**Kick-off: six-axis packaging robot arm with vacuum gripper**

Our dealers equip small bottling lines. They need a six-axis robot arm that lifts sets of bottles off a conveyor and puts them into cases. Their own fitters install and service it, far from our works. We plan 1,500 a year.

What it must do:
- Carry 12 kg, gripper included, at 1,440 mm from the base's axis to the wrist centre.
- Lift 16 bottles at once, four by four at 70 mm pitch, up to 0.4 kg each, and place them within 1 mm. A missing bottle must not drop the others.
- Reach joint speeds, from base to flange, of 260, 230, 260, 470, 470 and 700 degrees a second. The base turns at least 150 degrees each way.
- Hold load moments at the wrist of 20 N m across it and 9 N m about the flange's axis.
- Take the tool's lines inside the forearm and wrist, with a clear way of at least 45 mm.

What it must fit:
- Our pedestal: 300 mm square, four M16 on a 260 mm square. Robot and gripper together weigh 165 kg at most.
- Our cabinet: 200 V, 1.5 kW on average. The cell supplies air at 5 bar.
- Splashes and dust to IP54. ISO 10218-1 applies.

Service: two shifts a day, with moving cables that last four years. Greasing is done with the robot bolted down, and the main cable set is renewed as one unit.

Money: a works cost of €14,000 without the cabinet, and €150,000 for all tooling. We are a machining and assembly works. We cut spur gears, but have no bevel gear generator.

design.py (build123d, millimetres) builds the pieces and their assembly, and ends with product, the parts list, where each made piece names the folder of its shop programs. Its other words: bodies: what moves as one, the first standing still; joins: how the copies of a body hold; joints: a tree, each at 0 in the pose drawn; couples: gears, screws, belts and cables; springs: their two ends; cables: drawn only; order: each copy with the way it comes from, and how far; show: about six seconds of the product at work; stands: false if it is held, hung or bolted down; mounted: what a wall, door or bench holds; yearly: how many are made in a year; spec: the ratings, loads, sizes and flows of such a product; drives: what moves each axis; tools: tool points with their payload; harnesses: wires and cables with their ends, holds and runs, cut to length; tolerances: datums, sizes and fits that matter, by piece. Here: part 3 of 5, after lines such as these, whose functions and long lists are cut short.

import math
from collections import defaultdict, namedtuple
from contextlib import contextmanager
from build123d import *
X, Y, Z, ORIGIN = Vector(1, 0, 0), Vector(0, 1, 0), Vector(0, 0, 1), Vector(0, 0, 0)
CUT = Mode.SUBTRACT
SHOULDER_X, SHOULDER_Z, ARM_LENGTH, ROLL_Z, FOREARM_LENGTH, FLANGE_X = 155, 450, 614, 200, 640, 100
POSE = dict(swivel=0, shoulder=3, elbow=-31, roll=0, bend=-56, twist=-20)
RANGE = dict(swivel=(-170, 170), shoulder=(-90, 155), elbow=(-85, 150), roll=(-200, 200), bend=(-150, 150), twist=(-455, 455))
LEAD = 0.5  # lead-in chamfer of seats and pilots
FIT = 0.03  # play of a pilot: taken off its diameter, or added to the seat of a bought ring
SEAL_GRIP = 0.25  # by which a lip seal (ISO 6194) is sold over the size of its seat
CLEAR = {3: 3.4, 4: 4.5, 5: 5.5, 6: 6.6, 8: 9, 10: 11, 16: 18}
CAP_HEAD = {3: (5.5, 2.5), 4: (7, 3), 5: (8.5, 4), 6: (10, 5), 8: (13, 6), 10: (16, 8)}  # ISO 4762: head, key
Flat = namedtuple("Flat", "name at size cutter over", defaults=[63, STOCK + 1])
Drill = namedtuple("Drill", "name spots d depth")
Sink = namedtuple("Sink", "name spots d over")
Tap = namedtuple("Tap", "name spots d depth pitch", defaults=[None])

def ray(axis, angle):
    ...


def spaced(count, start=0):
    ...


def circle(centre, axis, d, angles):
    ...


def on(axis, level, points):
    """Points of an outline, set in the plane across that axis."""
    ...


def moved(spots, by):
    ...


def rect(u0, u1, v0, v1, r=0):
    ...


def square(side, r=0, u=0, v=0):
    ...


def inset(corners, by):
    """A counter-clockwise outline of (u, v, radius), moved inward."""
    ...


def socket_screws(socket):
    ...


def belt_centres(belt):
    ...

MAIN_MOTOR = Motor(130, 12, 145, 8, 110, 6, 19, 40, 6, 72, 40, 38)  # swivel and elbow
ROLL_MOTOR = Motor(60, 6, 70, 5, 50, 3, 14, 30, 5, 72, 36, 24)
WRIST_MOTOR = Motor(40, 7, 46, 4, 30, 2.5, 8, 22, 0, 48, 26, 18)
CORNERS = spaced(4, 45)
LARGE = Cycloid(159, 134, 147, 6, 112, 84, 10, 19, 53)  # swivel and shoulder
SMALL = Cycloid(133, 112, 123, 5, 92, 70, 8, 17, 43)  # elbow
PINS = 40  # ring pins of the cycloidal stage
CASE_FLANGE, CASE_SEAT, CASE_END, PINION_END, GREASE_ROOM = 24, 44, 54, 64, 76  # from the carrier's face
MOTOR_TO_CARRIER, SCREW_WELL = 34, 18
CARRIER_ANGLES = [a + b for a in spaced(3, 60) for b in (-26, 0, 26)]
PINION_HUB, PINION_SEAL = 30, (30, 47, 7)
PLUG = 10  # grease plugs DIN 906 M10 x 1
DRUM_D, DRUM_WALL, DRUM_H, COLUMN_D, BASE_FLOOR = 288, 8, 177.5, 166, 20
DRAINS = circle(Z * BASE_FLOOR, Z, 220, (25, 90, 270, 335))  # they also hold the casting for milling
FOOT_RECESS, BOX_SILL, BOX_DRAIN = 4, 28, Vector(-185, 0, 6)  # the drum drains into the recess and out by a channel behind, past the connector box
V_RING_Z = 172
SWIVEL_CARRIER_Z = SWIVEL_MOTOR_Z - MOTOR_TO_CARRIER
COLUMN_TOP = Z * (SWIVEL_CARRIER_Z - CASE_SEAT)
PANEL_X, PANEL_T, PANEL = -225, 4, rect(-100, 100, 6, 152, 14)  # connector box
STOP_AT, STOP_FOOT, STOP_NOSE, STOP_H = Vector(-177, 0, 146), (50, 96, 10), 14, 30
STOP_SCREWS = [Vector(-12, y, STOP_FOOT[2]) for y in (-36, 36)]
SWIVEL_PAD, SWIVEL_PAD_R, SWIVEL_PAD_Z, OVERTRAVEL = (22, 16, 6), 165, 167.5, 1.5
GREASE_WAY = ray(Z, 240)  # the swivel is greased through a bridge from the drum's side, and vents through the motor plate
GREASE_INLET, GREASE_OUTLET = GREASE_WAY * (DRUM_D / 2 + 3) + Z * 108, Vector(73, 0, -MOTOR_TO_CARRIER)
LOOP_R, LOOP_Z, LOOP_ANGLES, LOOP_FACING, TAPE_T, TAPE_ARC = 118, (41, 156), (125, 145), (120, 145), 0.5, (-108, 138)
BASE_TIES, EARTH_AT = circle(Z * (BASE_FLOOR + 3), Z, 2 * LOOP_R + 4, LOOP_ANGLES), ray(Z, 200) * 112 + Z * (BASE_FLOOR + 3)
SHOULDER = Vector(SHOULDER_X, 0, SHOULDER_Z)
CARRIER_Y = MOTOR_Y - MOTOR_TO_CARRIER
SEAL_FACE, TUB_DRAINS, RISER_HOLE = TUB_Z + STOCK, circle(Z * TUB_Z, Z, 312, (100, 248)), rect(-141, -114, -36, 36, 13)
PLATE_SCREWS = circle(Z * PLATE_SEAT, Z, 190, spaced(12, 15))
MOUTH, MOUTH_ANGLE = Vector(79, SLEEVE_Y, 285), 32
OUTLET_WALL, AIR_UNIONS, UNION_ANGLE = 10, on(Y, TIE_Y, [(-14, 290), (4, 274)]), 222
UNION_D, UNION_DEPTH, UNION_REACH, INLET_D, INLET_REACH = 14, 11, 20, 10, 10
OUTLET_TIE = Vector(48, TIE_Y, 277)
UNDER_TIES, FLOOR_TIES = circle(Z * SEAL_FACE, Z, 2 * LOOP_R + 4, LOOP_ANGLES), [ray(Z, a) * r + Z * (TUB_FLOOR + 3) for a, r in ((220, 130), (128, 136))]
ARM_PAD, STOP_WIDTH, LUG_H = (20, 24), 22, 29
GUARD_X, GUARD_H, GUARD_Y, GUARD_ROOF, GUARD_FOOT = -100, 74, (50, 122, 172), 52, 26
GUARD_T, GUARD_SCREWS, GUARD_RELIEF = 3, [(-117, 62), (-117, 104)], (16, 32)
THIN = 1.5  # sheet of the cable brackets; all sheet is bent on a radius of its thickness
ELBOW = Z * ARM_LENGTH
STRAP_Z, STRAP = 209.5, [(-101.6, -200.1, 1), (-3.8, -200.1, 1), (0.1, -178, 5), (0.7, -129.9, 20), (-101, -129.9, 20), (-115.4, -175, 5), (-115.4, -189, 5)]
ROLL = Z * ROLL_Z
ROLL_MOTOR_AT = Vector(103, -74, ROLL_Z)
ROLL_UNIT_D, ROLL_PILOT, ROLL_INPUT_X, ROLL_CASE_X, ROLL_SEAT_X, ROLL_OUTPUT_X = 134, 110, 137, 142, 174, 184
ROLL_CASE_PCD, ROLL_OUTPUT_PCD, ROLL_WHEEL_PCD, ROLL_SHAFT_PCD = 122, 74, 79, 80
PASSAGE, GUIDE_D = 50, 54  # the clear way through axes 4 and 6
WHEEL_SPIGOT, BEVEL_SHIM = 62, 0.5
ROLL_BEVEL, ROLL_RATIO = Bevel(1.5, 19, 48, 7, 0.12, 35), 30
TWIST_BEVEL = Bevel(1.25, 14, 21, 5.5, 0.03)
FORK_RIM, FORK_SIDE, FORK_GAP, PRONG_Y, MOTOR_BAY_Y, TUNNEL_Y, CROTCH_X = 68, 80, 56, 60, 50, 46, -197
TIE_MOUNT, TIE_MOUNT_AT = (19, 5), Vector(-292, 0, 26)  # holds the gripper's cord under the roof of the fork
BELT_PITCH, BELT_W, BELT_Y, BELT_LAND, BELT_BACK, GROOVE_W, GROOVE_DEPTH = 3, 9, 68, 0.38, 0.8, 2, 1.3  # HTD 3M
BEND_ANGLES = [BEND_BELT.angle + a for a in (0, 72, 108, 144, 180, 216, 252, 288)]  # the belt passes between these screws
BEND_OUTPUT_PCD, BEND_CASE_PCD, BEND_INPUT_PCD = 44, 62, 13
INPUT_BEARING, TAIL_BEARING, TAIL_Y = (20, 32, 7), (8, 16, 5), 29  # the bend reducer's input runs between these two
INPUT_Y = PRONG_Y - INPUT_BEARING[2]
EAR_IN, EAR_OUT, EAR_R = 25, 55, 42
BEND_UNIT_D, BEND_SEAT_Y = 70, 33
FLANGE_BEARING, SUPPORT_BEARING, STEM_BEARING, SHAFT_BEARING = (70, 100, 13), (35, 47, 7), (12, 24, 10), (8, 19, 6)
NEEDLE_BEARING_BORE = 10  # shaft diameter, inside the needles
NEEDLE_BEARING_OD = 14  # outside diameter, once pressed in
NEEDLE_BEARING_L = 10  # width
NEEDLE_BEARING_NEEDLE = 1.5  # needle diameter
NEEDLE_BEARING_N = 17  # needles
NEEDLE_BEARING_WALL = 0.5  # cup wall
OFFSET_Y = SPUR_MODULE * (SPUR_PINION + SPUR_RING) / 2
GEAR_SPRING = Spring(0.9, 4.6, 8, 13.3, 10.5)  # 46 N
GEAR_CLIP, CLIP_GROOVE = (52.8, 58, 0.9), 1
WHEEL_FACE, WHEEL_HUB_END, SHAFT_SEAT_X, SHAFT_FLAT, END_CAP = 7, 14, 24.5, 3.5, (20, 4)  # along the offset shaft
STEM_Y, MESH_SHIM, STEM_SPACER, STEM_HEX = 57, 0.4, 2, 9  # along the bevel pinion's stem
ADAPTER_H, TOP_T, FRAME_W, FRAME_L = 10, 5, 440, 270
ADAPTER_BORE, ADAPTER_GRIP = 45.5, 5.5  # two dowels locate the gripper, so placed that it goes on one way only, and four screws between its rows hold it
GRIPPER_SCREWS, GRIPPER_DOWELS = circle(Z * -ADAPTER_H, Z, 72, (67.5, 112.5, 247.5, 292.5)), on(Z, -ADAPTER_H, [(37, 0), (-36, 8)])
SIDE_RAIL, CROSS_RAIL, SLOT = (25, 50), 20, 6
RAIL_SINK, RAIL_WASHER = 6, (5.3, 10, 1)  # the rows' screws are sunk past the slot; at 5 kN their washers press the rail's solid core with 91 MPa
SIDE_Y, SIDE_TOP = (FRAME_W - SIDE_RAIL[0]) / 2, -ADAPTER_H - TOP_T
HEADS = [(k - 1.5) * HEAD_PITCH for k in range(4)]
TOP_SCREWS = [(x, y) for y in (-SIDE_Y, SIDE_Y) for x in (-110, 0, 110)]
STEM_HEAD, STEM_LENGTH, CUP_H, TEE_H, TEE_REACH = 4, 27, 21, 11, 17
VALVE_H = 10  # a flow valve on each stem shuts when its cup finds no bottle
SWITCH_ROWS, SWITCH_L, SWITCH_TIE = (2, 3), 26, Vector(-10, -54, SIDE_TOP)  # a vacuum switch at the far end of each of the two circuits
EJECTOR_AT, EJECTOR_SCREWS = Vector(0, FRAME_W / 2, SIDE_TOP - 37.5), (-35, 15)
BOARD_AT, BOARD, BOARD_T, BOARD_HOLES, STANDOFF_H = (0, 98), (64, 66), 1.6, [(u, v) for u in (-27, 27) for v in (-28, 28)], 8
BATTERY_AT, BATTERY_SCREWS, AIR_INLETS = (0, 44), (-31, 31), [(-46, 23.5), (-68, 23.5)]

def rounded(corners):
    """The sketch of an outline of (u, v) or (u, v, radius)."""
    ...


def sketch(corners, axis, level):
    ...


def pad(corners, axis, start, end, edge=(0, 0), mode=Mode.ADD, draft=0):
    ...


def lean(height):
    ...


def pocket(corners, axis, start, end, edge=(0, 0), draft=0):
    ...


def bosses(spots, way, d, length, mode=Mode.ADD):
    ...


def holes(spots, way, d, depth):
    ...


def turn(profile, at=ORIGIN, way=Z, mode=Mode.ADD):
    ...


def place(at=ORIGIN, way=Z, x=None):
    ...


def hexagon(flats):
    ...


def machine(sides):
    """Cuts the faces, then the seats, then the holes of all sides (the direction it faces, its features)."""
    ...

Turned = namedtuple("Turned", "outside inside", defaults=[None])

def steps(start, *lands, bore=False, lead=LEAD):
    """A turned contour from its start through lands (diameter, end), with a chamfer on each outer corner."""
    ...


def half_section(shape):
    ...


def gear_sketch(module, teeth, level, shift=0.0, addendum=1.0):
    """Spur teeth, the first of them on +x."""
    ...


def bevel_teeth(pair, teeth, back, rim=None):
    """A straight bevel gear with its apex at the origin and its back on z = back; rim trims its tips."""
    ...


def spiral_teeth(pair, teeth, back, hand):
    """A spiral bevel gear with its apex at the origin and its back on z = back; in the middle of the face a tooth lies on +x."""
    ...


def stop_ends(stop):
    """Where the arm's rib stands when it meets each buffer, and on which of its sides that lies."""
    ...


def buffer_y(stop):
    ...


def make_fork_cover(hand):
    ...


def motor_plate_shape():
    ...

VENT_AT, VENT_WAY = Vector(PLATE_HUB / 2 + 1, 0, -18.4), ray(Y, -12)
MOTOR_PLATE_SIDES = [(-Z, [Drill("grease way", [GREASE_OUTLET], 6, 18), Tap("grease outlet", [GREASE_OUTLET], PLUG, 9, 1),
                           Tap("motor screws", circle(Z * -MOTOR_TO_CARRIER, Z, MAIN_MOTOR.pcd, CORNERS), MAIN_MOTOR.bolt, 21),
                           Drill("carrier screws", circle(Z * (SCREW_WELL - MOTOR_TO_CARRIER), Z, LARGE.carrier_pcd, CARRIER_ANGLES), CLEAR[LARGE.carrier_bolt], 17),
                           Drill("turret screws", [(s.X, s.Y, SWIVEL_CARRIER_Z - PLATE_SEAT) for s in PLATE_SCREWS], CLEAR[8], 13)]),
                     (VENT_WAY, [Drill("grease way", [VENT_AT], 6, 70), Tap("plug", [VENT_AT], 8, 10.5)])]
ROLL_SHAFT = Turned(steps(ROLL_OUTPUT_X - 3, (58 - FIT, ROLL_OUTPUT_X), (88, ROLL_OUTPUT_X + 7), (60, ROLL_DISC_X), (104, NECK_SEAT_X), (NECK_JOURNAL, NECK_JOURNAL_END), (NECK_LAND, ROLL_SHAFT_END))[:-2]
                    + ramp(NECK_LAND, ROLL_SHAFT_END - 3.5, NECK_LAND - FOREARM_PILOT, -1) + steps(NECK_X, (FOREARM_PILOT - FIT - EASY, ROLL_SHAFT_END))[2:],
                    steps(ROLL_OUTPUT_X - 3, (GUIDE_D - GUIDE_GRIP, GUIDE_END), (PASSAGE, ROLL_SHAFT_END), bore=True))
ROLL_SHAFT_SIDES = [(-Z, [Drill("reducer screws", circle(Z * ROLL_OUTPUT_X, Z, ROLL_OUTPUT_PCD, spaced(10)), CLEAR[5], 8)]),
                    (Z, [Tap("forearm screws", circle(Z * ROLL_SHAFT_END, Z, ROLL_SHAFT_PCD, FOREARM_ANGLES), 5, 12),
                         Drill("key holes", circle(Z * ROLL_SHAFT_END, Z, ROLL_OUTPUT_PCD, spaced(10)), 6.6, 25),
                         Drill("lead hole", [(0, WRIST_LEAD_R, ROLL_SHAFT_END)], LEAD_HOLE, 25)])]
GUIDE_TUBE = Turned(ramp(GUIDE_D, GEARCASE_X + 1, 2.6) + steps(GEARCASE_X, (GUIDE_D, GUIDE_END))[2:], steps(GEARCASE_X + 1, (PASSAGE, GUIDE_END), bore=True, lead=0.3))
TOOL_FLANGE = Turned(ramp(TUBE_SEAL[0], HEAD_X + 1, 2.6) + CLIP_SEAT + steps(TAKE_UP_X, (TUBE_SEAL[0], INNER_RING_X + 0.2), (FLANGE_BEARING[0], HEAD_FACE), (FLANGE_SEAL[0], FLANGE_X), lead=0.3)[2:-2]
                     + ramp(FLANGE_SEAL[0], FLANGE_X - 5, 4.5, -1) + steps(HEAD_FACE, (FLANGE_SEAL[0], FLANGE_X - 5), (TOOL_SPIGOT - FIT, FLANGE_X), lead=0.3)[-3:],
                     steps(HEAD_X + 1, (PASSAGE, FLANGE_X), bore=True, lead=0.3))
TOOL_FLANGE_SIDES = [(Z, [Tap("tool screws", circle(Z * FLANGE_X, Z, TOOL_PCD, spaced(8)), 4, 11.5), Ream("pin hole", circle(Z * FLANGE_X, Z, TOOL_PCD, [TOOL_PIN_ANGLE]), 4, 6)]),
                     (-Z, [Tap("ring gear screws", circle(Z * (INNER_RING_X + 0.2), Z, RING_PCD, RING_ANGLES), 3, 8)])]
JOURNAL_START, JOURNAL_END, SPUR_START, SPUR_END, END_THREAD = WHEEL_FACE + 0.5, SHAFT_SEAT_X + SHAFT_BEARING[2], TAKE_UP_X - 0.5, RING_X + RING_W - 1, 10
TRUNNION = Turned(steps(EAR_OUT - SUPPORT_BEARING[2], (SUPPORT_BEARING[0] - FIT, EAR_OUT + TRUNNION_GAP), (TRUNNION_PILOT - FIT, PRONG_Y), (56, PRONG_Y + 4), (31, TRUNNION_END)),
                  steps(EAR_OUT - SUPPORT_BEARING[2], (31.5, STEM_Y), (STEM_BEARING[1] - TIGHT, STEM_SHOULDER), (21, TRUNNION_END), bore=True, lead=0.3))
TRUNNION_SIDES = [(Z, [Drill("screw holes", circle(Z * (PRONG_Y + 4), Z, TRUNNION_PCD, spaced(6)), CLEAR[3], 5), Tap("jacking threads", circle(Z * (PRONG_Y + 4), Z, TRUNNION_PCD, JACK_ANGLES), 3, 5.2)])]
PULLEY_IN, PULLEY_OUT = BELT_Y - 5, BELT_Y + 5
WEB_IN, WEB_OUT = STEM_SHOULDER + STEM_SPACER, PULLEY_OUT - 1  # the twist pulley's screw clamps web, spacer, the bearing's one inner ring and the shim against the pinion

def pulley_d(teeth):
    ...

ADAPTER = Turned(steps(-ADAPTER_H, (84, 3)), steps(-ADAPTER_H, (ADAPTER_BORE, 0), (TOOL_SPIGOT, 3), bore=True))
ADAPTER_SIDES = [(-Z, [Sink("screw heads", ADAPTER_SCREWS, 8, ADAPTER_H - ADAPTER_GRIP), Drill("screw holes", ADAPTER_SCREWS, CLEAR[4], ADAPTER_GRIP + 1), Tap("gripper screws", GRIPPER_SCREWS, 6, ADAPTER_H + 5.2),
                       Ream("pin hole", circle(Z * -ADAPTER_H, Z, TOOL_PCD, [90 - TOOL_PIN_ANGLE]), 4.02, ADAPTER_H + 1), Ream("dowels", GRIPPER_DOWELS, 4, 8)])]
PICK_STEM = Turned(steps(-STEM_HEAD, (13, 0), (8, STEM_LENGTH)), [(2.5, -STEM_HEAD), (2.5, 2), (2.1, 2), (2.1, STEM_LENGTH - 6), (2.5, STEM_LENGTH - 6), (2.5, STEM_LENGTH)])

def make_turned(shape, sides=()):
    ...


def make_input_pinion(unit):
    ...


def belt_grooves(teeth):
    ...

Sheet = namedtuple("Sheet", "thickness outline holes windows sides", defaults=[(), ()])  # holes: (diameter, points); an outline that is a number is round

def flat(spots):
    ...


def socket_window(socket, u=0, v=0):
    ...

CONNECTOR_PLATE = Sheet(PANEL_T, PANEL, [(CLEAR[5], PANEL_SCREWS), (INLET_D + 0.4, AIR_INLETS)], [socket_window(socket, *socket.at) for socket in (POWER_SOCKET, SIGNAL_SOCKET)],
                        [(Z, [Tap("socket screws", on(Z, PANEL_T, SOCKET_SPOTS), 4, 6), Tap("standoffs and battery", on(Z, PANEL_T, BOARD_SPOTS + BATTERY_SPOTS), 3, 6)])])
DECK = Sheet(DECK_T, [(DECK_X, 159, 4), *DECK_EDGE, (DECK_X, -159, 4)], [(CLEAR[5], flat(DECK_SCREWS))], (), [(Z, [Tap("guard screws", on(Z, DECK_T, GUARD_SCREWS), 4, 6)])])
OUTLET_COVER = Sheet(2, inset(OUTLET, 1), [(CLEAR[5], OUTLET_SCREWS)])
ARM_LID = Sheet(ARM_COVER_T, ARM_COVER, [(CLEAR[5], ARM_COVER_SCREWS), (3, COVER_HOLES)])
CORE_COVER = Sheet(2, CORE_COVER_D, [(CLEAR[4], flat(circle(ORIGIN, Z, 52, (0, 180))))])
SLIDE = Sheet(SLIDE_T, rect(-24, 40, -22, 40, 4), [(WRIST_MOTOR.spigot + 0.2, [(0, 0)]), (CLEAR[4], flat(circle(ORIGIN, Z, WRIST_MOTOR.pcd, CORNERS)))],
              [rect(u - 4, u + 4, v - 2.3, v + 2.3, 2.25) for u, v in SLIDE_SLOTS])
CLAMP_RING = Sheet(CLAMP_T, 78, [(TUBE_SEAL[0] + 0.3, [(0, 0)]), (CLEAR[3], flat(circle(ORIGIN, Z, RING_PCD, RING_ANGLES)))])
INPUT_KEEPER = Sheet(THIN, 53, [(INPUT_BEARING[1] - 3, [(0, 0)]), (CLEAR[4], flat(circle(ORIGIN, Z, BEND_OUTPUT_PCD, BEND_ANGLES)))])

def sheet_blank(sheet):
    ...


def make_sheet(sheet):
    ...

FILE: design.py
def make_plug_guard():
    (right, foot, left), t = GUARD_Y, GUARD_T
    with BuildPart() as guard:
        pad([(-GUARD_FOOT, 0), (t, 0, 2 * t), (t, GUARD_H - t, t), (GUARD_ROOF, GUARD_H - t), (GUARD_ROOF, GUARD_H), (0, GUARD_H, 2 * t), (0, t, t), (-GUARD_FOOT, t)], Y, right, left)
        pocket([(foot, -1), (left, -1), (left, GUARD_RELIEF[1]), (foot, GUARD_RELIEF[0])], X, -GUARD_FOOT, 2 * t)
        holes([(x - GUARD_X, y, 0) for x, y in GUARD_SCREWS], Z, CLEAR[4], t)
    return guard.part


STOP_CHEEK = (STOP_FOOT[1] - STOP_NOSE) / 2 + 11
STOP_SIDES = [(Z, [*(Flat("step beside the nose", (0, hand * (STOP_NOSE + STOP_CHEEK) / 2, STOP_FOOT[2]), (STOP_FOOT[0] + 22, STOP_CHEEK), 20, STOP_H - STOP_FOOT[2]) for hand in (1, -1)),
                   Drill("screw holes", STOP_SCREWS, CLEAR[10], STOP_FOOT[2] + 1)])]


def stop_blank():
    with BuildPart() as blank:
        Box(*STOP_FOOT[:2], STOP_H, align=(Align.CENTER, Align.CENTER, Align.MIN))
    return blank.part


def make_swivel_stop():
    with BuildPart() as stop:
        add(stop_blank())
        machine(STOP_SIDES)
    return stop.part


def rail_section(w, h):
    """The outline of an aluminium profile with 6 mm T-slots, and the centres of its cells."""
    wide, floor, deep = SLOT_ROOMS[w]
    slot = [(-SLOT / 2, 0), (-SLOT / 2, 1.8), (-wide, 1.8), (-wide, 3.2), (-floor, deep), (floor, deep), (wide, 3.2), (wide, 1.8), (SLOT / 2, 1.8), (SLOT / 2, 0)]
    cells = lambda length: [(k + 0.5) * w - length / 2 for k in range(round(length / w))]
    points = []
    for angle, length, depth in ((0, w, h), (90, h, w), (180, w, h), (270, h, w)):
        along, inward = ray(Z, angle), ray(Z, angle + 90)
        points += [along * a + inward * (b - depth / 2) for a, b in [(-length / 2, 0)] + [(c + a, b) for c in cells(length) for a, b in slot]]
    return [(round(p.X, 2), round(p.Y, 2)) for p in points], [(0, c) for c in cells(h)]


CROSS_RAIL_SIDES = [(-Z, [Sink("screw seats", [(0, y, RAIL_SINK - CROSS_RAIL / 2) for y in (-SIDE_Y, SIDE_Y)], 10.5, RAIL_SINK),
                          Drill("stems", [(0, y, -CROSS_RAIL / 2) for y in HEADS], 8.2, CROSS_RAIL + 1),
                          Drill("screws", [(0, y, -CROSS_RAIL / 2) for y in (-SIDE_Y, SIDE_Y)], CLEAR[5], CROSS_RAIL + 1)])]
RAIL_BORE, SLOT_ROOMS = 5, {20: (5.5, 2.7, 5), 25: (8, 3.3, 8)}  # by the profile's width: half widths under the lips and at the floor, and depth
RAIL_HOLLOW = [(u * s, v * s) for s in (1, -1) for u, v in ((10.5, -2.5), (10.5, 2.5), (7.5, 2.5), (3, 7.5), (-3, 7.5), (-7.5, 2.5))]


def make_side_rail():
    outline, cells = rail_section(*SIDE_RAIL)
    with BuildPart() as rail:
        pad(outline, X, -FRAME_L / 2, FRAME_L / 2)
        holes(on(X, -FRAME_L / 2, cells), X, RAIL_BORE, FRAME_L)
        pocket(RAIL_HOLLOW, X, -FRAME_L / 2, FRAME_L / 2)
    return rail.part


def make_cross_rail():
    with BuildPart() as rail:
        pad(rail_section(CROSS_RAIL, CROSS_RAIL)[0], Y, -FRAME_W / 2, FRAME_W / 2)
        machine(CROSS_RAIL_SIDES)
    return rail.part


GRIPPER_PLATE = Sheet(TOP_T, rect(-FRAME_L / 2, FRAME_L / 2, -FRAME_W / 2, FRAME_W / 2, 4), [(ADAPTER_BORE + 1, [(0, 0)]), (CLEAR[5], TOP_SCREWS), (CLEAR[6], flat(GRIPPER_SCREWS))],
                      [rect(-95, 95, y, y + 115, 12) for y in (-180, 65)],
                      [(Z, [Sink("dowel holes", on(Z, -0.5, flat(GRIPPER_DOWELS)), 4.1, TOP_T + 1)]),
                       (Z, [Tap("cable bracket", on(Z, TOP_T, flat([SWITCH_TIE])), 5, TOP_T + 2)])])


def make_encoder_board():
    return sheet_blank(Sheet(BOARD_T, rect(-BOARD[0] / 2, BOARD[0] / 2, -BOARD[1] / 2, BOARD[1] / 2), [(3.2, BOARD_HOLES)]))


def make_left_fork_cover():
    return make_fork_cover(1)


def make_right_fork_cover():
    return make_fork_cover(-1)


def make_swivel_motor_plate():
    return make_turned(motor_plate_shape(), MOTOR_PLATE_SIDES)


def make_large_input_pinion():
    return make_input_pinion(LARGE)


def make_small_input_pinion():
    return make_input_pinion(SMALL)


def make_roll_shaft():
    return make_turned(ROLL_SHAFT, ROLL_SHAFT_SIDES)


def make_guide_tube():
    return make_turned(GUIDE_TUBE)


def make_tool_flange():
    return make_turned(TOOL_FLANGE, TOOL_FLANGE_SIDES)


def make_trunnion():
    return make_turned(TRUNNION, TRUNNION_SIDES)


def make_input_bearing_keeper():
    return make_sheet(INPUT_KEEPER)


def make_gripper_adapter():
    return make_turned(ADAPTER, ADAPTER_SIDES)


def make_pick_stem():
    return make_turned(PICK_STEM)


def make_connector_plate():
    return make_sheet(CONNECTOR_PLATE)


def make_turret_deck():
    return make_sheet(DECK)


def make_outlet_cover():
    return make_sheet(OUTLET_COVER)


def make_arm_cover():
    return make_sheet(ARM_LID)


def make_core_hole_cover():
    return make_sheet(CORE_COVER)


def make_wrist_motor_plate():
    return make_sheet(SLIDE)


def make_clamp_ring():
    return make_sheet(CLAMP_RING)


def make_gripper_plate():
    return make_sheet(GRIPPER_PLATE)


# ======== Bought units. A servo motor's face is z = 0, its body above and its shaft below.

def motor_sockets(motor):
    """Mouth and way out of the power socket and of the encoder socket."""
    cap = motor.stator + motor.brake + motor.cap / 2
    if motor.side > 100:
        return [(Vector(80, -15 * motor.hand, motor.stator + 20), Y * motor.hand), (Vector(53, -8 * motor.hand, cap), Y * motor.hand)]
    return [(Vector(motor.side / 2 + 4, -12 if motor is ROLL_MOTOR else -5, z), X) for z in (motor.stator + motor.brake - 6, cap)]


def air_gap(motor):
    return round(motor.side * 0.54)


def clipped(side, corner):
    a, b = side / 2, side / 2 - corner
    return [(a, -b), (a, b), (b, a), (-b, a), (-a, b), (-a, -b), (-b, -a), (b, -a)]


def make_motor_stator(motor):
    large = motor.side > 100
    with BuildPart() as stator:
        pad(square(motor.side), Z, 0, motor.flange)
        bosses([ORIGIN], Z, motor.pcd + 2.5 * motor.bolt, motor.flange, Mode.INTERSECT)
        pad(clipped(motor.side, motor.side // 5), Z, motor.flange, motor.stator)
        turn([(0, -motor.spigot_h), (motor.spigot / 2 - LEAD, -motor.spigot_h), ((motor.spigot - FIT) / 2, LEAD - motor.spigot_h), ((motor.spigot - FIT) / 2, 0), (0, 0)])
        holes(circle(ORIGIN, Z, motor.pcd, CORNERS), Z, motor.bolt if motor is WRIST_MOTOR else CLEAR[motor.bolt], motor.flange)
        holes(circle(Z * motor.flange, Z, motor.pcd, CORNERS), Z, 2.2 * motor.bolt, motor.stator)
        holes([Z * -motor.spigot_h], Z, motor.shaft + 0.05, motor.stator + motor.spigot_h)
        holes([Z * motor.flange], Z, air_gap(motor) + 1, motor.stator - motor.flange - 4)
        if large:
            for v in (-28, 28):  # cooling grooves
                for u in (-motor.side / 2, motor.side / 2):
                    pocket(square(6, 0, u, v), Z, motor.flange + 4, motor.stator)
                    pocket(square(6, 0, v, u), Z, motor.flange + 4, motor.stator)
    return stator.part


def make_motor_rotor(motor):
    r, end = motor.shaft / 2, motor.stator + motor.brake
    with BuildPart() as rotor:
        revolve(half_section(Turned(steps(-motor.reach, (motor.shaft - 0.01, motor.flange + 0.1), (air_gap(motor), motor.stator - 4.1), (motor.shaft, motor.stator + 4),
                                          (air_gap(motor), motor.stator + 8), (motor.shaft, end + 4), (motor.side * 0.45, end + 6)))), Axis.Z)  # magnets, brake disc and code disc
        if motor.key:
            pad(rect(-motor.key / 2 + 0.01, motor.key / 2 - 0.01, -motor.reach + 10, -11, 2), X, r - 2, r + motor.key * 0.4)
        else:
            pocket(rect(r - 0.5, r, -r, r), Z, -motor.reach, -3)
        if motor.key:
            holes([Z * -motor.reach], Z, motor.key, 16)  # centre thread
    return rotor.part


def make_motor_brake(motor):
    start, end, (at, out) = motor.stator, motor.stator + motor.brake, motor_sockets(motor)[0]
    with BuildPart() as brake:
        if motor.side > 100:
            turn([(0, start), (56, start), (56, end - 6, 4), (46, end), (0, end)])
            fin = Solid.extrude(sketch([(50, start), (64, start), (63, end - 10), (50, end - 6)], Y, -1.5), Y * 3)
            add([Rot(0, 0, a) * fin for a in spaced(36)[3:-2]])
            pad(rect(48, 93, at.Z - 13, at.Z + 13, 4), Y, at.Y - out.Y * 22, at.Y - out.Y * 6)
            bosses([at], -out, 19, 7)
        else:
            pad(clipped(motor.side, motor.side // 5), Z, start, end)
            holes(circle(Z * start, Z, motor.pcd, CORNERS), Z, 2.2 * motor.bolt, motor.brake)
            pad(rect(at.Y - 7, at.Y + 7, at.Z - 5, at.Z + 5, 1), X, at.X - 8, at.X)
        holes([Z * start], Z, motor.shaft + 0.05, motor.brake)
        holes([Z * start], Z, air_gap(motor) + 2, 8.2)
    return brake.part


def make_motor_encoder(motor):
    start, (at, out) = motor.stator + motor.brake, motor_sockets(motor)[1]
    with BuildPart() as encoder:
        if motor.side > 100:
            turn([(0, start), (44, start), (42, start + motor.cap, 4), (0, start + motor.cap)])
            pad(rect(28, 63, at.Z - 10, at.Z + 10, 3), Y, at.Y - out.Y * 18, at.Y - out.Y * 5)
            bosses([at], -out, 14, 6)
        else:
            pad(clipped(motor.side, motor.side // 5), Z, start, start + motor.cap, edge=(0, 2))
            holes(circle(Z * start, Z, motor.pcd, CORNERS), Z, 2.2 * motor.bolt, motor.cap)
            pad(rect(at.Y - 7, at.Y + 7, at.Z - 5, at.Z + 5, 1), X, at.X - 8, at.X)
        holes([Z * start], Z, motor.side * 0.45 + 4, motor.cap - 6)
    return encoder.part


def crank_circle(unit):
    return circle(ORIGIN, Z, unit.pinion + unit.planet, spaced(3))


def make_reducer_case(unit, angles, tapped=False):
    """A cycloidal reducer's pin ring. The carrier's face is z = 0."""
    r, body = unit.carrier / 2 + 0.03, (unit.body - FIT) / 2
    with BuildPart() as case:
        turn([(r, 6), (body, 6), (body, CASE_FLANGE), (unit.flange / 2, CASE_FLANGE), (unit.flange / 2, CASE_SEAT), (body, CASE_SEAT), (body, 47.6), (body - 1.6, 47.6), (body - 1.6, 50.4), (body, 50.4),
              (body, CASE_END - 1), (body - 1, CASE_END), (r, CASE_END), (r, 42), (r - 4, 42), (r - 4, 20), (r, 20)])
        holes(circle(Z * CASE_FLANGE, Z, unit.pcd, angles), Z, unit.bolt if tapped else CLEAR[unit.bolt], CASE_SEAT - CASE_FLANGE)
    return case.part


def make_reducer_carrier(unit):
    r, bore = (unit.carrier - FIT) / 2, PINION_HUB / 2 + 1
    with BuildPart() as carrier:
        turn([(bore, 0), (25.6, 0), (25.6, 1.6), (28.4, 1.6), (28.4, 0), (r - 1, 0), (r, 1), (r, 19.95), (r - 4, 19.95), (r - 4, 42.05), (r, 42.05), (r, CASE_END), (bore, CASE_END)])
        holes(circle(ORIGIN, Z, unit.carrier_pcd, CARRIER_ANGLES), Z, unit.carrier_bolt, 17)
        holes(moved(crank_circle(unit), Z * 6), Z, 18.05, CASE_END)
        holes(moved(crank_circle(unit), Z * 21.95), Z, 2 * (r - 4.5) - unit.pinion - unit.planet + 2, 18.1)
    return carrier.part


def make_reducer_crank(unit):
    with BuildPart() as crank:
        extrude(gear_sketch(1, unit.planet, CASE_END + 1), amount=8, dir=Z)
        bosses([Z * 7], Z, 18, CASE_END - 6)
        bosses([Z * 22], Z, unit.carrier - 9 - unit.pinion - unit.planet, 18)  # the throws with their rollers
    return crank.part


def make_roll_reducer_case():
    with BuildPart() as case:
        revolve(half_section(Turned(steps(ROLL_CASE_X, (ROLL_UNIT_D, ROLL_SEAT_X), (ROLL_PILOT - FIT, ROLL_OUTPUT_X - 2)), steps(ROLL_CASE_X, (102, 166), (92.05, 170), (98.05, 178), (92.05, ROLL_OUTPUT_X - 2), bore=True))), Axis.Z)
        holes(circle(Z * ROLL_CASE_X, Z, ROLL_CASE_PCD, spaced(8)), Z, CLEAR[6], ROLL_SEAT_X - ROLL_CASE_X)
    return case.part


def make_roll_reducer_flexspline():
    with BuildPart() as flexspline:
        revolve(half_section(Turned(steps(146, (101.6, 165), (92, 170.05), (98, 177.95), (92, ROLL_OUTPUT_X), lead=0.3), steps(146, (99, 162), (64.05, 178), (58, ROLL_OUTPUT_X), bore=True, lead=0.3))), Axis.Z)
        holes(circle(Z * ROLL_OUTPUT_X, Z, ROLL_OUTPUT_PCD, spaced(10)), -Z, 5, 12)
    return flexspline.part


def make_roll_reducer_wave_generator():
    with BuildPart() as generator:
        revolve(half_section(Turned(steps(ROLL_INPUT_X, (88, ROLL_CASE_X), (101.95, 145.9), (70, 148), (98.9, 161.9), (64, 176), lead=0.3), steps(ROLL_INPUT_X, (WHEEL_SPIGOT, ROLL_INPUT_X + 4), (GUIDE_D + 2, 176), bore=True))), Axis.Z)
        holes(circle(Z * ROLL_INPUT_X, Z, ROLL_WHEEL_PCD, CORNERS), Z, 3, 7.5)
    return generator.part


def make_bend_reducer_case():
    with BuildPart() as case:
        revolve(half_section(Turned(steps(BEND_SEAT_Y, (BEND_UNIT_D - FIT, EAR_OUT - 1)), steps(BEND_SEAT_Y, (51, 46), (54.05, 51), (51, EAR_OUT - 1), bore=True))), Axis.Z)
        holes(circle(Z * BEND_SEAT_Y, Z, BEND_CASE_PCD, spaced(8)), Z, CLEAR[3], 14)
        holes(circle(Z * (BEND_SEAT_Y + 14), Z, BEND_CASE_PCD, spaced(8)), Z, 6, 8)
    return case.part


def make_bend_reducer_flexspline():
    with BuildPart() as flexspline:
        revolve(half_section(Turned(steps(35, (50.8, 46.05), (54, 50.95), (50.8, FORK_GAP), lead=0.3), steps(35, (48.6, 44), (28, INPUT_Y), (INPUT_BEARING[1], FORK_GAP), bore=True, lead=0.3))), Axis.Z)
        holes(circle(Z * FORK_GAP, Z, BEND_OUTPUT_PCD, BEND_ANGLES), -Z, 4, 10)
    return flexspline.part


def make_bend_reducer_wave_generator():
    with BuildPart() as generator:
        revolve(half_section(Turned(steps(TAIL_Y, (TAIL_BEARING[0] - 0.01, 35), (48.5, 43.9), (23, INPUT_Y)))), Axis.Z)
        holes([Z * INPUT_Y], -Z, 8, 5)
        holes(circle(Z * INPUT_Y, Z, BEND_INPUT_PCD, spaced(3)), -Z, 3, 8)
    return generator.part


# The shop has no bevel generator, so the bevel gears are bought as lapped pairs
WHEEL_BACK = ROLL_INPUT_X - BEVEL_SHIM - ROLL_MOTOR_AT.X
PINION_FLOOR, PINION_WEB = -ROLL_MOTOR_AT.Y - ROLL_MOTOR.reach - BEVEL_SHIM, 6  # the pinion is drawn against a shim on the motor shaft's end


def make_roll_bevel_wheel():
    with BuildPart() as wheel:
        spiral_teeth(ROLL_BEVEL, ROLL_BEVEL.wheel, WHEEL_BACK - 4, 1)
        revolve(half_section(Turned(steps(WHEEL_BACK - 4, (88, WHEEL_BACK), (WHEEL_SPIGOT - 0.01, WHEEL_BACK + 4), lead=0.3))), Axis.Z)
        holes([ORIGIN], Z, GUIDE_D + 2, WHEEL_BACK + 4)
        holes(circle(Z * WHEEL_BACK, Z, ROLL_WHEEL_PCD, CORNERS), -Z, CLEAR[3], 4)
    return wheel.part


def make_roll_wheel_shim():
    return sheet_blank(Sheet(BEVEL_SHIM, 87, [(WHEEL_SPIGOT + 0.4, [(0, 0)]), (CLEAR[3], flat(circle(ORIGIN, Z, ROLL_WHEEL_PCD, CORNERS)))]))


def make_roll_bevel_pinion():
    with BuildPart() as pinion:
        spiral_teeth(ROLL_BEVEL, ROLL_BEVEL.pinion, 40, -1)
        bosses([Z * 40], Z, 26, 24)
        holes([Z * PINION_FLOOR], Z, ROLL_MOTOR.shaft, 24)
        pocket(rect(0, 9.3, -ROLL_MOTOR.key / 2, ROLL_MOTOR.key / 2), Z, PINION_FLOOR, 64)
        holes([ORIGIN], Z, CLEAR[5], PINION_FLOOR)
        holes([ORIGIN], Z, 10, PINION_FLOOR - PINION_WEB)
    return pinion.part

def make_twist_bevel_wheel():
    with BuildPart() as wheel:
        bevel_teeth(TWIST_BEVEL, TWIST_BEVEL.wheel, 10.5, 26.6)
        bosses([Z * WHEEL_HUB_END], -Z, 14, 4)
        holes([ORIGIN], Z, 13, WHEEL_FACE)
        holes([ORIGIN], Z, SHAFT_BEARING[0], WHEEL_HUB_END)
        pad(rect(SHAFT_FLAT + 0.01, 4.5, -2.5, 2.5), Z, WHEEL_FACE, WHEEL_HUB_END)
    return wheel.part


STEM_END = WEB_OUT - 0.3 - OFFSET_Y


def make_twist_bevel_pinion():
    back, journal_end = STEM_Y - MESH_SHIM - OFFSET_Y, WEB_IN - 0.5 - OFFSET_Y
    with BuildPart() as pinion:
        bevel_teeth(TWIST_BEVEL, TWIST_BEVEL.pinion, back)
        revolve(half_section(Turned(steps(back - 1, (STEM_BEARING[0], journal_end), lead=0.3))), Axis.Z)
        pad(hexagon(STEM_HEX), Z, journal_end, STEM_END)
        holes([Z * STEM_END], -Z, 4, END_THREAD)
    return pinion.part


PULLEY_SCREW_Y = 57


def make_motor_pulley(teeth):
    d = pulley_d(teeth)
    with BuildPart() as pulley:
        revolve(half_section(Turned(steps(54, (15, PULLEY_IN - 1), (d + 4, PULLEY_IN), (d, PULLEY_OUT), (d + 4, PULLEY_OUT + 1), lead=0.2))), Axis.Z)
        belt_grooves(teeth)
        holes([Z * 54], Z, WRIST_MOTOR.shaft, 20)
        holes([Z * PULLEY_SCREW_Y], X, 3, 8)
    return pulley.part


def make_belt(belt):
    """The driven pulley is at the origin, the motor's on +x. Its teeth are not drawn."""
    c, (r1, r2) = belt_centres(belt), (n * BELT_PITCH / math.tau for n in (belt.driven, belt.driver))
    a = 90 - math.degrees(math.asin((r1 - r2) / c))

    def loop(h):
        p, q, u, v = ray(Z, a) * (r1 + h), X * c + ray(Z, a) * (r2 + h), X * c + ray(Z, -a) * (r2 + h), ray(Z, -a) * (r1 + h)
        return Wire([Edge.make_line(p, q), Edge.make_three_point_arc(q, X * (c + r2 + h), u), Edge.make_line(u, v), Edge.make_three_point_arc(v, X * -(r1 + h), p)])

    with BuildPart() as band:
        extrude(Pos(Z * (BELT_Y - BELT_W / 2)) * Face(loop(BELT_BACK), [loop(-BELT_LAND)]), amount=BELT_W, dir=Z)
    return band.part


def make_ring(bore, outside, width):
    lead = min(0.2, width / 5)
    with BuildPart() as ring:
        revolve(half_section(Turned(steps(0, (outside, width), lead=lead), steps(0, (bore, width), bore=True, lead=lead))), Axis.Z)
    return ring.part


def make_bearing_ring(size, inner):
    bore, outside, width = size
    race, ball = bore / 2 + (outside - bore) / 6, (outside - bore) / 10
    with BuildPart() as ring:
        turn(rect(bore / 2, race, 0, width, 0.45) if inner else rect(race + 0.02, outside / 2, 0, width, 0.45))
        turn(square(2 * ball + (0 if inner else 0.04), 0, race, width / 2), mode=Mode.ADD if inner else CUT)
    return ring.part


def make_needle_bearing_cup():
    with BuildPart() as cup:
        Cylinder(NEEDLE_BEARING_OD / 2, NEEDLE_BEARING_L)
        fillet(cup.edges().filter_by(GeomType.CIRCLE), 0.8 * NEEDLE_BEARING_WALL)  # drawn and rolled over
        Cylinder(NEEDLE_BEARING_OD / 2 - NEEDLE_BEARING_WALL, NEEDLE_BEARING_L - 2 * NEEDLE_BEARING_WALL, mode=Mode.SUBTRACT)
        Cylinder(NEEDLE_BEARING_BORE / 2 + 0.2 * NEEDLE_BEARING_NEEDLE, NEEDLE_BEARING_L, mode=Mode.SUBTRACT)  # the lips keep the cage in
    return Pos(0, 0, NEEDLE_BEARING_L / 2) * cup.part


def make_needle_bearing_needles():
    middle, room = (NEEDLE_BEARING_BORE + NEEDLE_BEARING_NEEDLE) / 2, NEEDLE_BEARING_L - 2 * NEEDLE_BEARING_WALL
    with BuildPart() as needles:
        Cylinder(middle + 0.25 * NEEDLE_BEARING_NEEDLE, room - 0.2)  # the cage
        Cylinder(middle - 0.2 * NEEDLE_BEARING_NEEDLE, room, mode=Mode.SUBTRACT)
        with PolarLocations(middle, NEEDLE_BEARING_N):
            Cylinder(NEEDLE_BEARING_NEEDLE / 2 - 0.01, room - 0.4 * NEEDLE_BEARING_NEEDLE - 0.6)
    return Pos(0, 0, NEEDLE_BEARING_L / 2) * needles.part


def make_lip_seal(size):
    r, outside, width = size[0] / 2, (size[1] + SEAL_GRIP) / 2, size[2]  # the lip as it lies on its shaft
    with BuildPart() as seal:
        turn([(r, 0), (r + 1.2, 0), (r + 1.8, width - 1.5), (outside - 1.3, width - 1.5), (outside - 1.3, 0), (outside, 0, 0.45), (outside, width), (r + 0.6, width), (r, 1.5)])
    return seal.part


def make_v_ring():
    """As it is stretched on the drum; the turret bends its lip back by 0.8."""
    r, top = DRUM_D / 2 - 1.6, SEAL_FACE - V_RING_Z + 0.8
    with BuildPart() as ring:
        turn([(r, 0), (r + 6, 0), (r + 6, 3.4), (r + 2, 4.2), (r + 6.5, top - 0.8), (r + 6.5, top), (r + 5.3, top), (r, 4.6)])
    return ring.part


def make_end_cap():
    r, width = (END_CAP[0] + SEAL_GRIP) / 2, END_CAP[1]
    with BuildPart() as cap:
        turn([(0, width - 1.5), (r - 1.5, width - 1.5), (r - 1.5, 0), (r, 0, 0.45), (r, width), (0, width)])
    return cap.part


def make_gear_spring():
    with BuildPart() as spring:
        turn(rect(GEAR_SPRING.outer / 2 - GEAR_SPRING.wire, GEAR_SPRING.outer / 2, 0, GEAR_SPRING.fitted))
    return spring.part


def make_gear_circlip():
    with BuildPart() as clip:
        turn(rect(GEAR_CLIP[0] / 2, GEAR_CLIP[1] / 2, 0, GEAR_CLIP[2]))
        pocket(rect(0, GEAR_CLIP[1], -2, 2), Z, 0, GEAR_CLIP[2])
    return clip.part


def make_o_ring(bore, cord=2):
    with BuildPart() as ring:
        Torus((bore + cord) / 2, cord / 2)
    return ring.part


def make_cap_screw(d, length):
    head, key = CAP_HEAD[d]
    with BuildPart() as screw:
        turn([(0, -length), (0.4 * d, -length), (d / 2, 0.1 * d - length), (d / 2, 0), (head / 2, 0), (head / 2, 0.9 * d), (head / 2 - 0.1 * d, d), (0, d)])
        pocket(hexagon(key), Z, 0.45 * d, d)
    return screw.part


def make_button_screw(d, length):
    with BuildPart() as screw:
        turn([(0, -length), (0.4 * d, -length), (d / 2, 0.1 * d - length), (d / 2, 0), (0.95 * d, 0), (0.95 * d, 0.15 * d), (0.5 * d, 0.55 * d), (0, 0.55 * d)])
        pocket(hexagon(d / 2 + 0.5), Z, 0.22 * d, d)
    return screw.part


def make_set_screw(d, length):
    with BuildPart() as screw:
        turn([(0, -length), (0.35 * d, -length), (d / 2, 0.15 * d - length), (d / 2, 0), (0, 0)])
        pocket(hexagon(d / 2), Z, -length / 2, 0)
    return screw.part


def make_dowel():
    return make_turned(Turned(steps(0, (4, 12), lead=0.4)))


def make_thin_nut(d=8, flats=13):
    with BuildPart() as nut:
        pad(hexagon(flats), Z, 0, 4)
        holes([ORIGIN], Z, d, 4)
    return nut.part


def make_slot_nut():
    with BuildPart() as nut:
        pad([(-2.9, -0.5), (-2.9, -1.8), (-5.2, -1.8), (-5.2, -3.2), (-3.1, -5.3), (3.1, -5.3), (5.2, -3.2), (5.2, -1.8), (2.9, -1.8), (2.9, -0.5)], X, -6, 6)
        holes([ORIGIN], -Z, 5, 6)
    return nut.part


def make_standoff():
    with BuildPart() as standoff:
        pad(hexagon(5.5), Z, 0, STANDOFF_H)
        bosses([ORIGIN], -Z, 3, PANEL_T)
        holes([Z * STANDOFF_H], -Z, 3, 6)
    return standoff.part


def make_stop_pad(size):
    with BuildPart() as buffer:
        pad(rect(-size[0] / 2, size[0] / 2, -size[1] / 2, size[1] / 2, 2), Z, 0, size[2], edge=(0, 1))
    return buffer.part


def make_grommet(hole, bore):
    with BuildPart() as grommet:
        turn([(bore / 2, -8), (hole / 2 - 0.5, -8), (hole / 2 + 0.4, -6), (hole / 2 + 0.4, 0), (hole / 2 + 1.4, 0), (hole / 2 + 1.4, 2.5, 1), (bore / 2, 2.5, 1)])
    return grommet.part


def make_glide_tape(low, high):
    """As it lies on a wall, from its lower to its upper edge (radius, height)."""
    with BuildPart() as tape:
        revolve(Rot(0, 0, TAPE_ARC[0]) * (Plane.XZ * rounded([low, (low[0] + TAPE_T, low[1]), (high[0] + TAPE_T, high[1]), high])), Axis.Z, TAPE_ARC[1] - TAPE_ARC[0])
    return tape.part


def make_drain_plug():
    with BuildPart() as plug:
        add(make_set_screw(PLUG, 8))
        holes([Z * -8], Z, 5, 2)
    return plug.part


TOOL_MOUTH, TOOL_BACK = 12, 14


def make_tool_socket():
    with BuildPart() as socket:
        pad(hexagon(13), Z, 0, 3)
        bosses([ORIGIN], Z, 10, TOOL_MOUTH)
        bosses([ORIGIN], -Z, PLUG, TOOL_BACK)
        holes([Z * TOOL_MOUTH], -Z, 8, 7)
    return socket.part


def make_tie_mount():
    side, height = TIE_MOUNT
    with BuildPart() as mount:
        pad(square(side, 2), Z, 0, 2)
        pad(rect(-4, 4, -2.5, 2.5, 1), Z, 2, height)
        pocket(rect(-2.5, 2.5, 2, height - 1.2), Y, -3, 3)
    return mount.part


def make_panel_socket(size):
    """Heavy-duty bulkhead housing with its insert; the plate's outer face is z = 0."""
    window = socket_window(size)
    with BuildPart() as socket:
        pad(rect(-21.5, 21.5, -size.screws / 2 - 5, size.screws / 2 + 5, 4), Z, 0, 4)
        pad(inset(window, -3.5), Z, 4, 29)
        pocket(window, Z, 16, 29)
        pad(inset(window, 0.5), Z, -10, 0)
        holes(on(Z, 0, socket_screws(size)), Z, CLEAR[4], 4)
        for d, pins in size.contacts:
            holes([(u, -v, 16) for u, v in pins], -Z, d, 8)
        bosses([(-25, v, 16) for v in (-22, 22)], X, 5, 4.5)
        bosses([(25, v, 16) for v in (-22, 22)], -X, 5, 4.5)
    return socket.part


def make_battery():
    with BuildPart() as battery:
        pad(rect(-27, 27, -15, 15, 2), Z, 0, 17, edge=(0, 1.5))
        pad(rect(-36, 36, -5, 5, 4), Z, 0, 3)
        holes([X * u for u in BATTERY_SCREWS], Z, CLEAR[3], 3)
    return battery.part


def make_rail_cap():
    with BuildPart() as cap:
        pad(rect(-SIDE_RAIL[0] / 2, SIDE_RAIL[0] / 2, -SIDE_RAIL[1] / 2, SIDE_RAIL[1] / 2, 1.5), Z, 0, 3)
        bosses(on(Z, 0, rail_section(*SIDE_RAIL)[1]), -Z, RAIL_BORE + 0.08, 8)
    return cap.part


def make_suction_cup():
    with BuildPart() as cup:
        turn([(0, 4.5), (0, -16), (11.5, -CUP_H), (12.5, -CUP_H), (12.5, 0.8 - CUP_H), (6, -15.5), (11.5, -11.5), (3.75, -7.5), (3.75, 0), (2.5, 0), (2.5, 4.5)])
        pad(hexagon(8), Z, -3, 0)
        holes([Z * 5], -Z, 2.2, CUP_H + 5)
    return cup.part


def make_flow_valve():
    with BuildPart() as valve:
        pad(hexagon(8), Z, 0, VALVE_H)
        bosses([ORIGIN], -Z, 5, 4)
        holes([Z * VALVE_H], -Z, 5, 5)
        holes([Z * VALVE_H], -Z, 2.4, VALVE_H + 4)
    return valve.part


SWITCH_LEAD = Vector(0, 6.5, SWITCH_L - 6)


def make_vacuum_switch():
    """Its stem is pushed into a fitting, whose mouth is z = 0."""
    with BuildPart() as switch:
        pad(rect(-5, 5, -SWITCH_LEAD.Y, SWITCH_LEAD.Y, 1.5), Z, 2, SWITCH_L, edge=(0, 1))
        bosses([Z * 2], -Z, 4.01, 14)
        holes([Z * 2], -Z, 2.4, 14)
    return switch.part


def make_push_in_fitting(ways):
    with BuildPart() as fitting:
        bosses([ORIGIN], -Z, 5, 4)
        pad(hexagon(8), Z, 0, 4)
        bosses([ORIGIN], Z, 7.5, TEE_H)
        for way in ways:
            turn([(0, -5), (5.5, -5, 2), (5.5, TEE_REACH - 3), (4, TEE_REACH - 3), (4, TEE_REACH - 1.5), (6, TEE_REACH - 1.5), (6, TEE_REACH), (0, TEE_REACH)], Z * TEE_H, way)
        for way in ways:
            holes([Z * TEE_H - way * 2], way, 4, TEE_REACH + 2)
        holes([Z * -4], Z, 2.4, TEE_H + 4)
    return fitting.part


def make_air_inlet():
    """A straight bulkhead union; the inner face of its plate is z = 0."""
    with BuildPart() as inlet:
        bosses([Z * INLET_REACH], -Z, INLET_D, 28)
        pad(hexagon(13), Z, -PANEL_T - 5, -PANEL_T)
        holes([Z * INLET_REACH], -Z, 4, 28)
    return inlet.part


def make_air_union():
    """A bulkhead elbow; the face of its wall is z = 0."""
    with BuildPart() as union:
        turn([(0, -UNION_DEPTH - 7), (8.5, -UNION_DEPTH - 7, 4), (8.5, 0), (UNION_D / 2, 0), (UNION_D / 2, OUTLET_WALL + 5), (0, OUTLET_WALL + 5)])
        bosses([Z * -UNION_DEPTH], X, 11, UNION_REACH)
        holes([Z * (-UNION_DEPTH - 3)], Z, 8, 30)
        holes([Z * -UNION_DEPTH], X, 4, UNION_REACH)
    return union.part


def make_hose_strap():
    with BuildPart() as strap:
        pad(inset(STRAP, -1.2), Z, -1.8, 1.8)
        pad(rect(-60, -54, -205, -200.5, 1), Z, -3, 3)
        pocket(STRAP, Z, -3, 3)
    return strap.part


AIR_PORTS = [(Vector(x, 10, 22), Z) for x in (26, 44)]
VACUUM_PORTS = [(Vector(26, 10, -44), -Z), (Vector(42, 10, -44), -Z), (Vector(44, 32, -22), Y), (Vector(44, 32, -6), Y)]


def make_ejector():
    with BuildPart() as ejector:
        pad(rect(-55, 55, -32, 10, 3), Y, 0, 20)
        holes([X * x for x in EJECTOR_SCREWS], Y, CLEAR[5], 20)
        for ports, d in ((AIR_PORTS, 15), (VACUUM_PORTS, 11)):
            for at, out in ports:
                bosses([at], -out, d, 13)
                holes([at], -out, d - 7, 14)
    return ejector.part



BASE = Rot(0, 0, 90 - POSE["swivel"])
TURRET = BASE * Rot(0, 0, POSE["swivel"])
ARM = TURRET * Pos(SHOULDER) * Rot(0, POSE["shoulder"], 0)
HOUSING = ARM * Pos(ELBOW) * Rot(0, -POSE["elbow"], 0)
FOREARM = HOUSING * Pos(ROLL + X * FOREARM_LENGTH) * Rot(POSE["roll"], 0, 0)
WRIST = FOREARM * Rot(0, -POSE["bend"], 0)
FLANGE = WRIST * Rot(POSE["twist"], 0, 0) * place(way=X)
GRIPPER = FLANGE * place(Z * FLANGE_X, -Z, Y)
CONNECTORS = BASE * place(X * PANEL_X, X)

LOCKED = " with thread lock"  # all screws are bought with a coat that locks and seals their thread
PLACES, BODIES, JOINS, JOINTS, COUPLES, SPRINGS, STEPS = defaultdict(list), defaultdict(list), [], [], [], [], [[]]


def point(frame, at=ORIGIN):
    return [round(v, 3) for v in (frame * Pos(Vector(at))).position]


def heading(frame, way):
    return [round(v, 6) for v in (frame * Pos(Vector(way))).position - frame.position]


def copy(piece, body, where):
    PLACES[piece].append(where)
    BODIES[body].append(f"{piece}-{len(PLACES[piece])}")
    return BODIES[body][-1]


def put(names, frame, *moves, **words):
    """A step of the order; the moves lead from the place outward."""
    way = {"path": [heading(frame, m) for m in moves]} if len(moves) > 1 else {"from": heading(frame, moves[0].normalized()), "travel": round(moves[0].length)} if moves else {}
    STEPS[-1].append({"put": names, **way, **words})
    return names


def fit(piece, body, where, *moves, into=None, by="press", **words):
    """One copy, with its moves in its own frame."""
    name, = put([copy(piece, body, where)], where, *moves, **words)
    if into:
        JOINS.append([name, into, by])
    return name


def several(piece, body, frame, spots, up, travel=40):
    return put([copy(piece, body, frame * place(s, up)) for s in spots], frame, up * travel)


def screws(d, length, body, frame, spots, up, grip=0, kind="Cap"):
    return several(f"{kind} screw M{d}x{length}{LOCKED}", body, frame, moved(spots, up * grip), up, length + 20)


@contextmanager
def group(name, frame, *moves):
    STEPS.append([])
    yield
    inner = STEPS.pop()
    STEPS[-1].append({"group": name, "steps": inner})
    put(["@" + name], frame, *moves)


def hinge(name, carrier, frame, axis=Z, body=None):
    JOINTS.append({"name": name, "type": "hinge", "on": carrier, "moves": body or name, "at": point(frame), "axis": heading(frame, axis)})
    if name in RANGE:
        JOINTS[-1]["range"] = [end - POSE[name] for end in RANGE[name]]


def couple(follows, drive, between, **words):
    COUPLES.append({"follows": follows, "drive": drive, "between": between, **words})


def bearing(piece, outer_body, inner_body, where, move):
    return put([copy(piece + " outer ring", outer_body, where), copy(piece + " inner ring", inner_body, where)], where, move)


BRACKETS, GROMMETS, MOTORS = {}, {}, {}


def bracket(name, body, frame, at, up, toward):
    where = frame * place(at, up, toward)
    BRACKETS[name] = fit("Cable bracket", body, where, Z * 30), where
    screws(5, 10, body, where, [ORIGIN], Z, THIN)


def servo(joint, piece, size, body, where, turned):
    """A motor as it is sold; its rotor stands at a place of its own."""
    names = [copy(f"{piece} {part}", body, where) for part in ("stator", "brake", "encoder")] + [copy(piece + " rotor", joint + " rotor", turned)]
    MOTORS[joint] = put(names, where), size, where
    hinge(joint + " rotor", body, where)


def cycloid(joint, piece, unit, frame, case_body, carrier_body, move):
    """A main reducer with its O-rings. Its three cranks mesh with a pinion that has a tooth on +x."""
    with group(joint + " reducer", frame, move):
        names = [copy(piece + " case", case_body, frame), copy(piece + " carrier", carrier_body, frame)]
        for k, (a, at) in enumerate(zip(spaced(3), crank_circle(unit)), 1):
            where = frame * Pos(at) * Rot(0, 0, a + 180 + (180 + a * unit.pinion) / unit.planet)
            names.append(copy(piece + " crank", f"{joint} crank {k}", where))
            hinge(f"{joint} crank {k}", carrier_body, where * Pos(Z * CASE_SEAT), -Z)
        put(names, frame)
        fit("Carrier O-ring", carrier_body, frame * Pos(Z * 0.8), Z * -10)
        fit("Large case O-ring" if unit is LARGE else "Small case O-ring", case_body, frame * Pos(Z * 49), Z * 30)
    return names


def main_motor(joint, piece, size, unit, frame, body, sockets, reducer, ratio, *moves):
    face, pinion_name = frame * Pos(Z * -MOTOR_TO_CARRIER), "Large input pinion" if unit is LARGE else "Small input pinion"
    screws(unit.carrier_bolt, 30, body, face, circle(Z * SCREW_WELL, Z, unit.carrier_pcd, CARRIER_ANGLES), -Z)
    with group(joint + " motor", frame, *moves):
        servo(joint, piece, size, body, face * place(way=-Z, x=sockets), face * place(way=-Z))
        pinion = fit(pinion_name, joint + " rotor", frame, Z * 40)
        fit("Sealing ring", joint + " rotor", frame * Pos(Z * PINION_END), Z * 10)
        screws(6, 70, joint + " rotor", frame, [Z * PINION_END], Z, 1)
    screws(size.bolt, 30, body, face, circle(ORIGIN, Z, size.pcd, CORNERS), -Z, size.flange)
    couple(f"{joint} crank 1", joint, [reducer[2], reducer[0]], ratio=ratio, unit=True)
    couple(f"{joint} rotor", f"{joint} crank 1", [pinion, reducer[2]], ratio=-unit.planet / unit.pinion)
    for k in (2, 3):
        couple(f"{joint} crank {k}", f"{joint} rotor", [reducer[k + 1], pinion], ratio=-unit.pinion / unit.planet)


def pinion_seal(frame, body, seat):
    fit("Pinion seal", body, frame * place(Z * (SCREW_WELL + PINION_SEAL[2] - MOTOR_TO_CARRIER), -Z), Z * 40, into=seat)


def stop_pads(piece, body, frame, stop, casting):
    for angle, hand in stop_ends(stop):
        out, aside = ray(Y, angle), ray(Y, angle + 90) * hand
        at = out * (stop.radius + STOP_WIDTH / 2) + aside * (stop.rib / 2 + stop.buffer) + Y * buffer_y(stop)
        fit(piece, body, frame * place(at, -aside - Y * lean(1), out), Z * 10, into=casting, by="glue")


def grease_plugs(body, frame, spots, up):  # each gear room is filled through a plug at one end until grease shows at the other; the grease has no piece
    several("Grease plug", body, frame, moved(spots, up), up, 20)


# Base and swivel
swivel = BASE * place(Z * SWIVEL_CARRIER_Z, -Z, -Y)
hinge("swivel", "base", BASE * Pos(COLUMN_TOP), body="turret")
with group("base", BASE):
    fit("Base", "base", BASE)
    grease_plugs("base", BASE, [GREASE_INLET], GREASE_WAY)
    several("Drain plug", "base", BASE, DRAINS, Z, 20)
    several("Drain plug", "base", BASE, [BOX_DRAIN], -Z, 20)
fit("Swivel V-ring", "base", BASE * Pos(Z * V_RING_Z), Z * 20, into="Base-1")
with group("swivel stop", BASE, Z * 40):
    stop = fit("Swivel stop", "base", BASE * Pos(STOP_AT))
    for way in (Y, -Y):
        fit("Swivel stop pad", "base", BASE * place(Vector(-SWIVEL_PAD_R, 0, SWIVEL_PAD_Z) + way * (STOP_NOSE / 2), way), Z * 15, into=stop, by="glue")
screws(10, 25, "base", BASE * Pos(STOP_AT), STOP_SCREWS, Z)
for name, at, a in zip(("base", "base entry"), BASE_TIES, LOOP_FACING):
    bracket(name, "base", BASE, at, Z, -ray(Z, a))
for piece in ("Drum glide tape", "Column glide tape"):
    fit(piece, "base", BASE, into="Base-1", by="glue", in_place="wound")
EARTH_SCREW, = screws(5, 10, "base", BASE, [EARTH_AT], Z, 0.8)
reducer = cycloid("swivel", "Swivel reducer", LARGE, swivel, "base", "turret", Z * -80)
OPEN_DRUM = screws(LARGE.bolt, 35, "base", swivel, circle(Z * CASE_FLANGE, Z, LARGE.pcd, spaced(16)), -Z)[-1]
with group("turret", TURRET, Z * 60):
    fit("Turret", "turret", TURRET)
    with group("swivel motor plate", swivel, Z * 60):
        pinion_seal(swivel, "turret", fit("Swivel motor plate", "turret", swivel))
        screws(8, 6, "turret", swivel, [VENT_AT], VENT_WAY, -2.2, "Set")
        grease_plugs("turret", swivel, [GREASE_OUTLET], -Z)
    screws(8, 30, "turret", TURRET, PLATE_SCREWS, -Z, 12)
    UNIONS = [TURRET * place(at + Y * OUTLET_WALL, -Y, ray(Y, UNION_ANGLE)) for at in AIR_UNIONS]
    for where in UNIONS:
        put([copy("Air union", "turret", where)], TURRET, Y * 40, X * -220)
        fit("Union nut", "turret", where * Pos(Z * OUTLET_WALL), Z * 80)
    for name, at, a in zip(("under", "riser"), UNDER_TIES, LOOP_FACING):
        bracket(name, "turret", TURRET, at, -Z, -ray(Z, a))
    for name, at in zip(("floor", "motors"), FLOOR_TIES):
        bracket(name, "turret", TURRET, at, Z, Vector(at.X, at.Y).normalized())
    bracket("outlet", "turret", TURRET, OUTLET_TIE, -Y, ray(Y, MOUTH_ANGLE - 90))
main_motor("swivel", "Main motor", MAIN_MOTOR, LARGE, swivel, "turret", -X, reducer, -PINS, Z * -80, Y * 4, Z * -22, Y * 40, Z * -70, Y * 250)

# Shoulder and lower arm
shoulder = TURRET * place(SHOULDER + Y * CARRIER_Y, -Y)
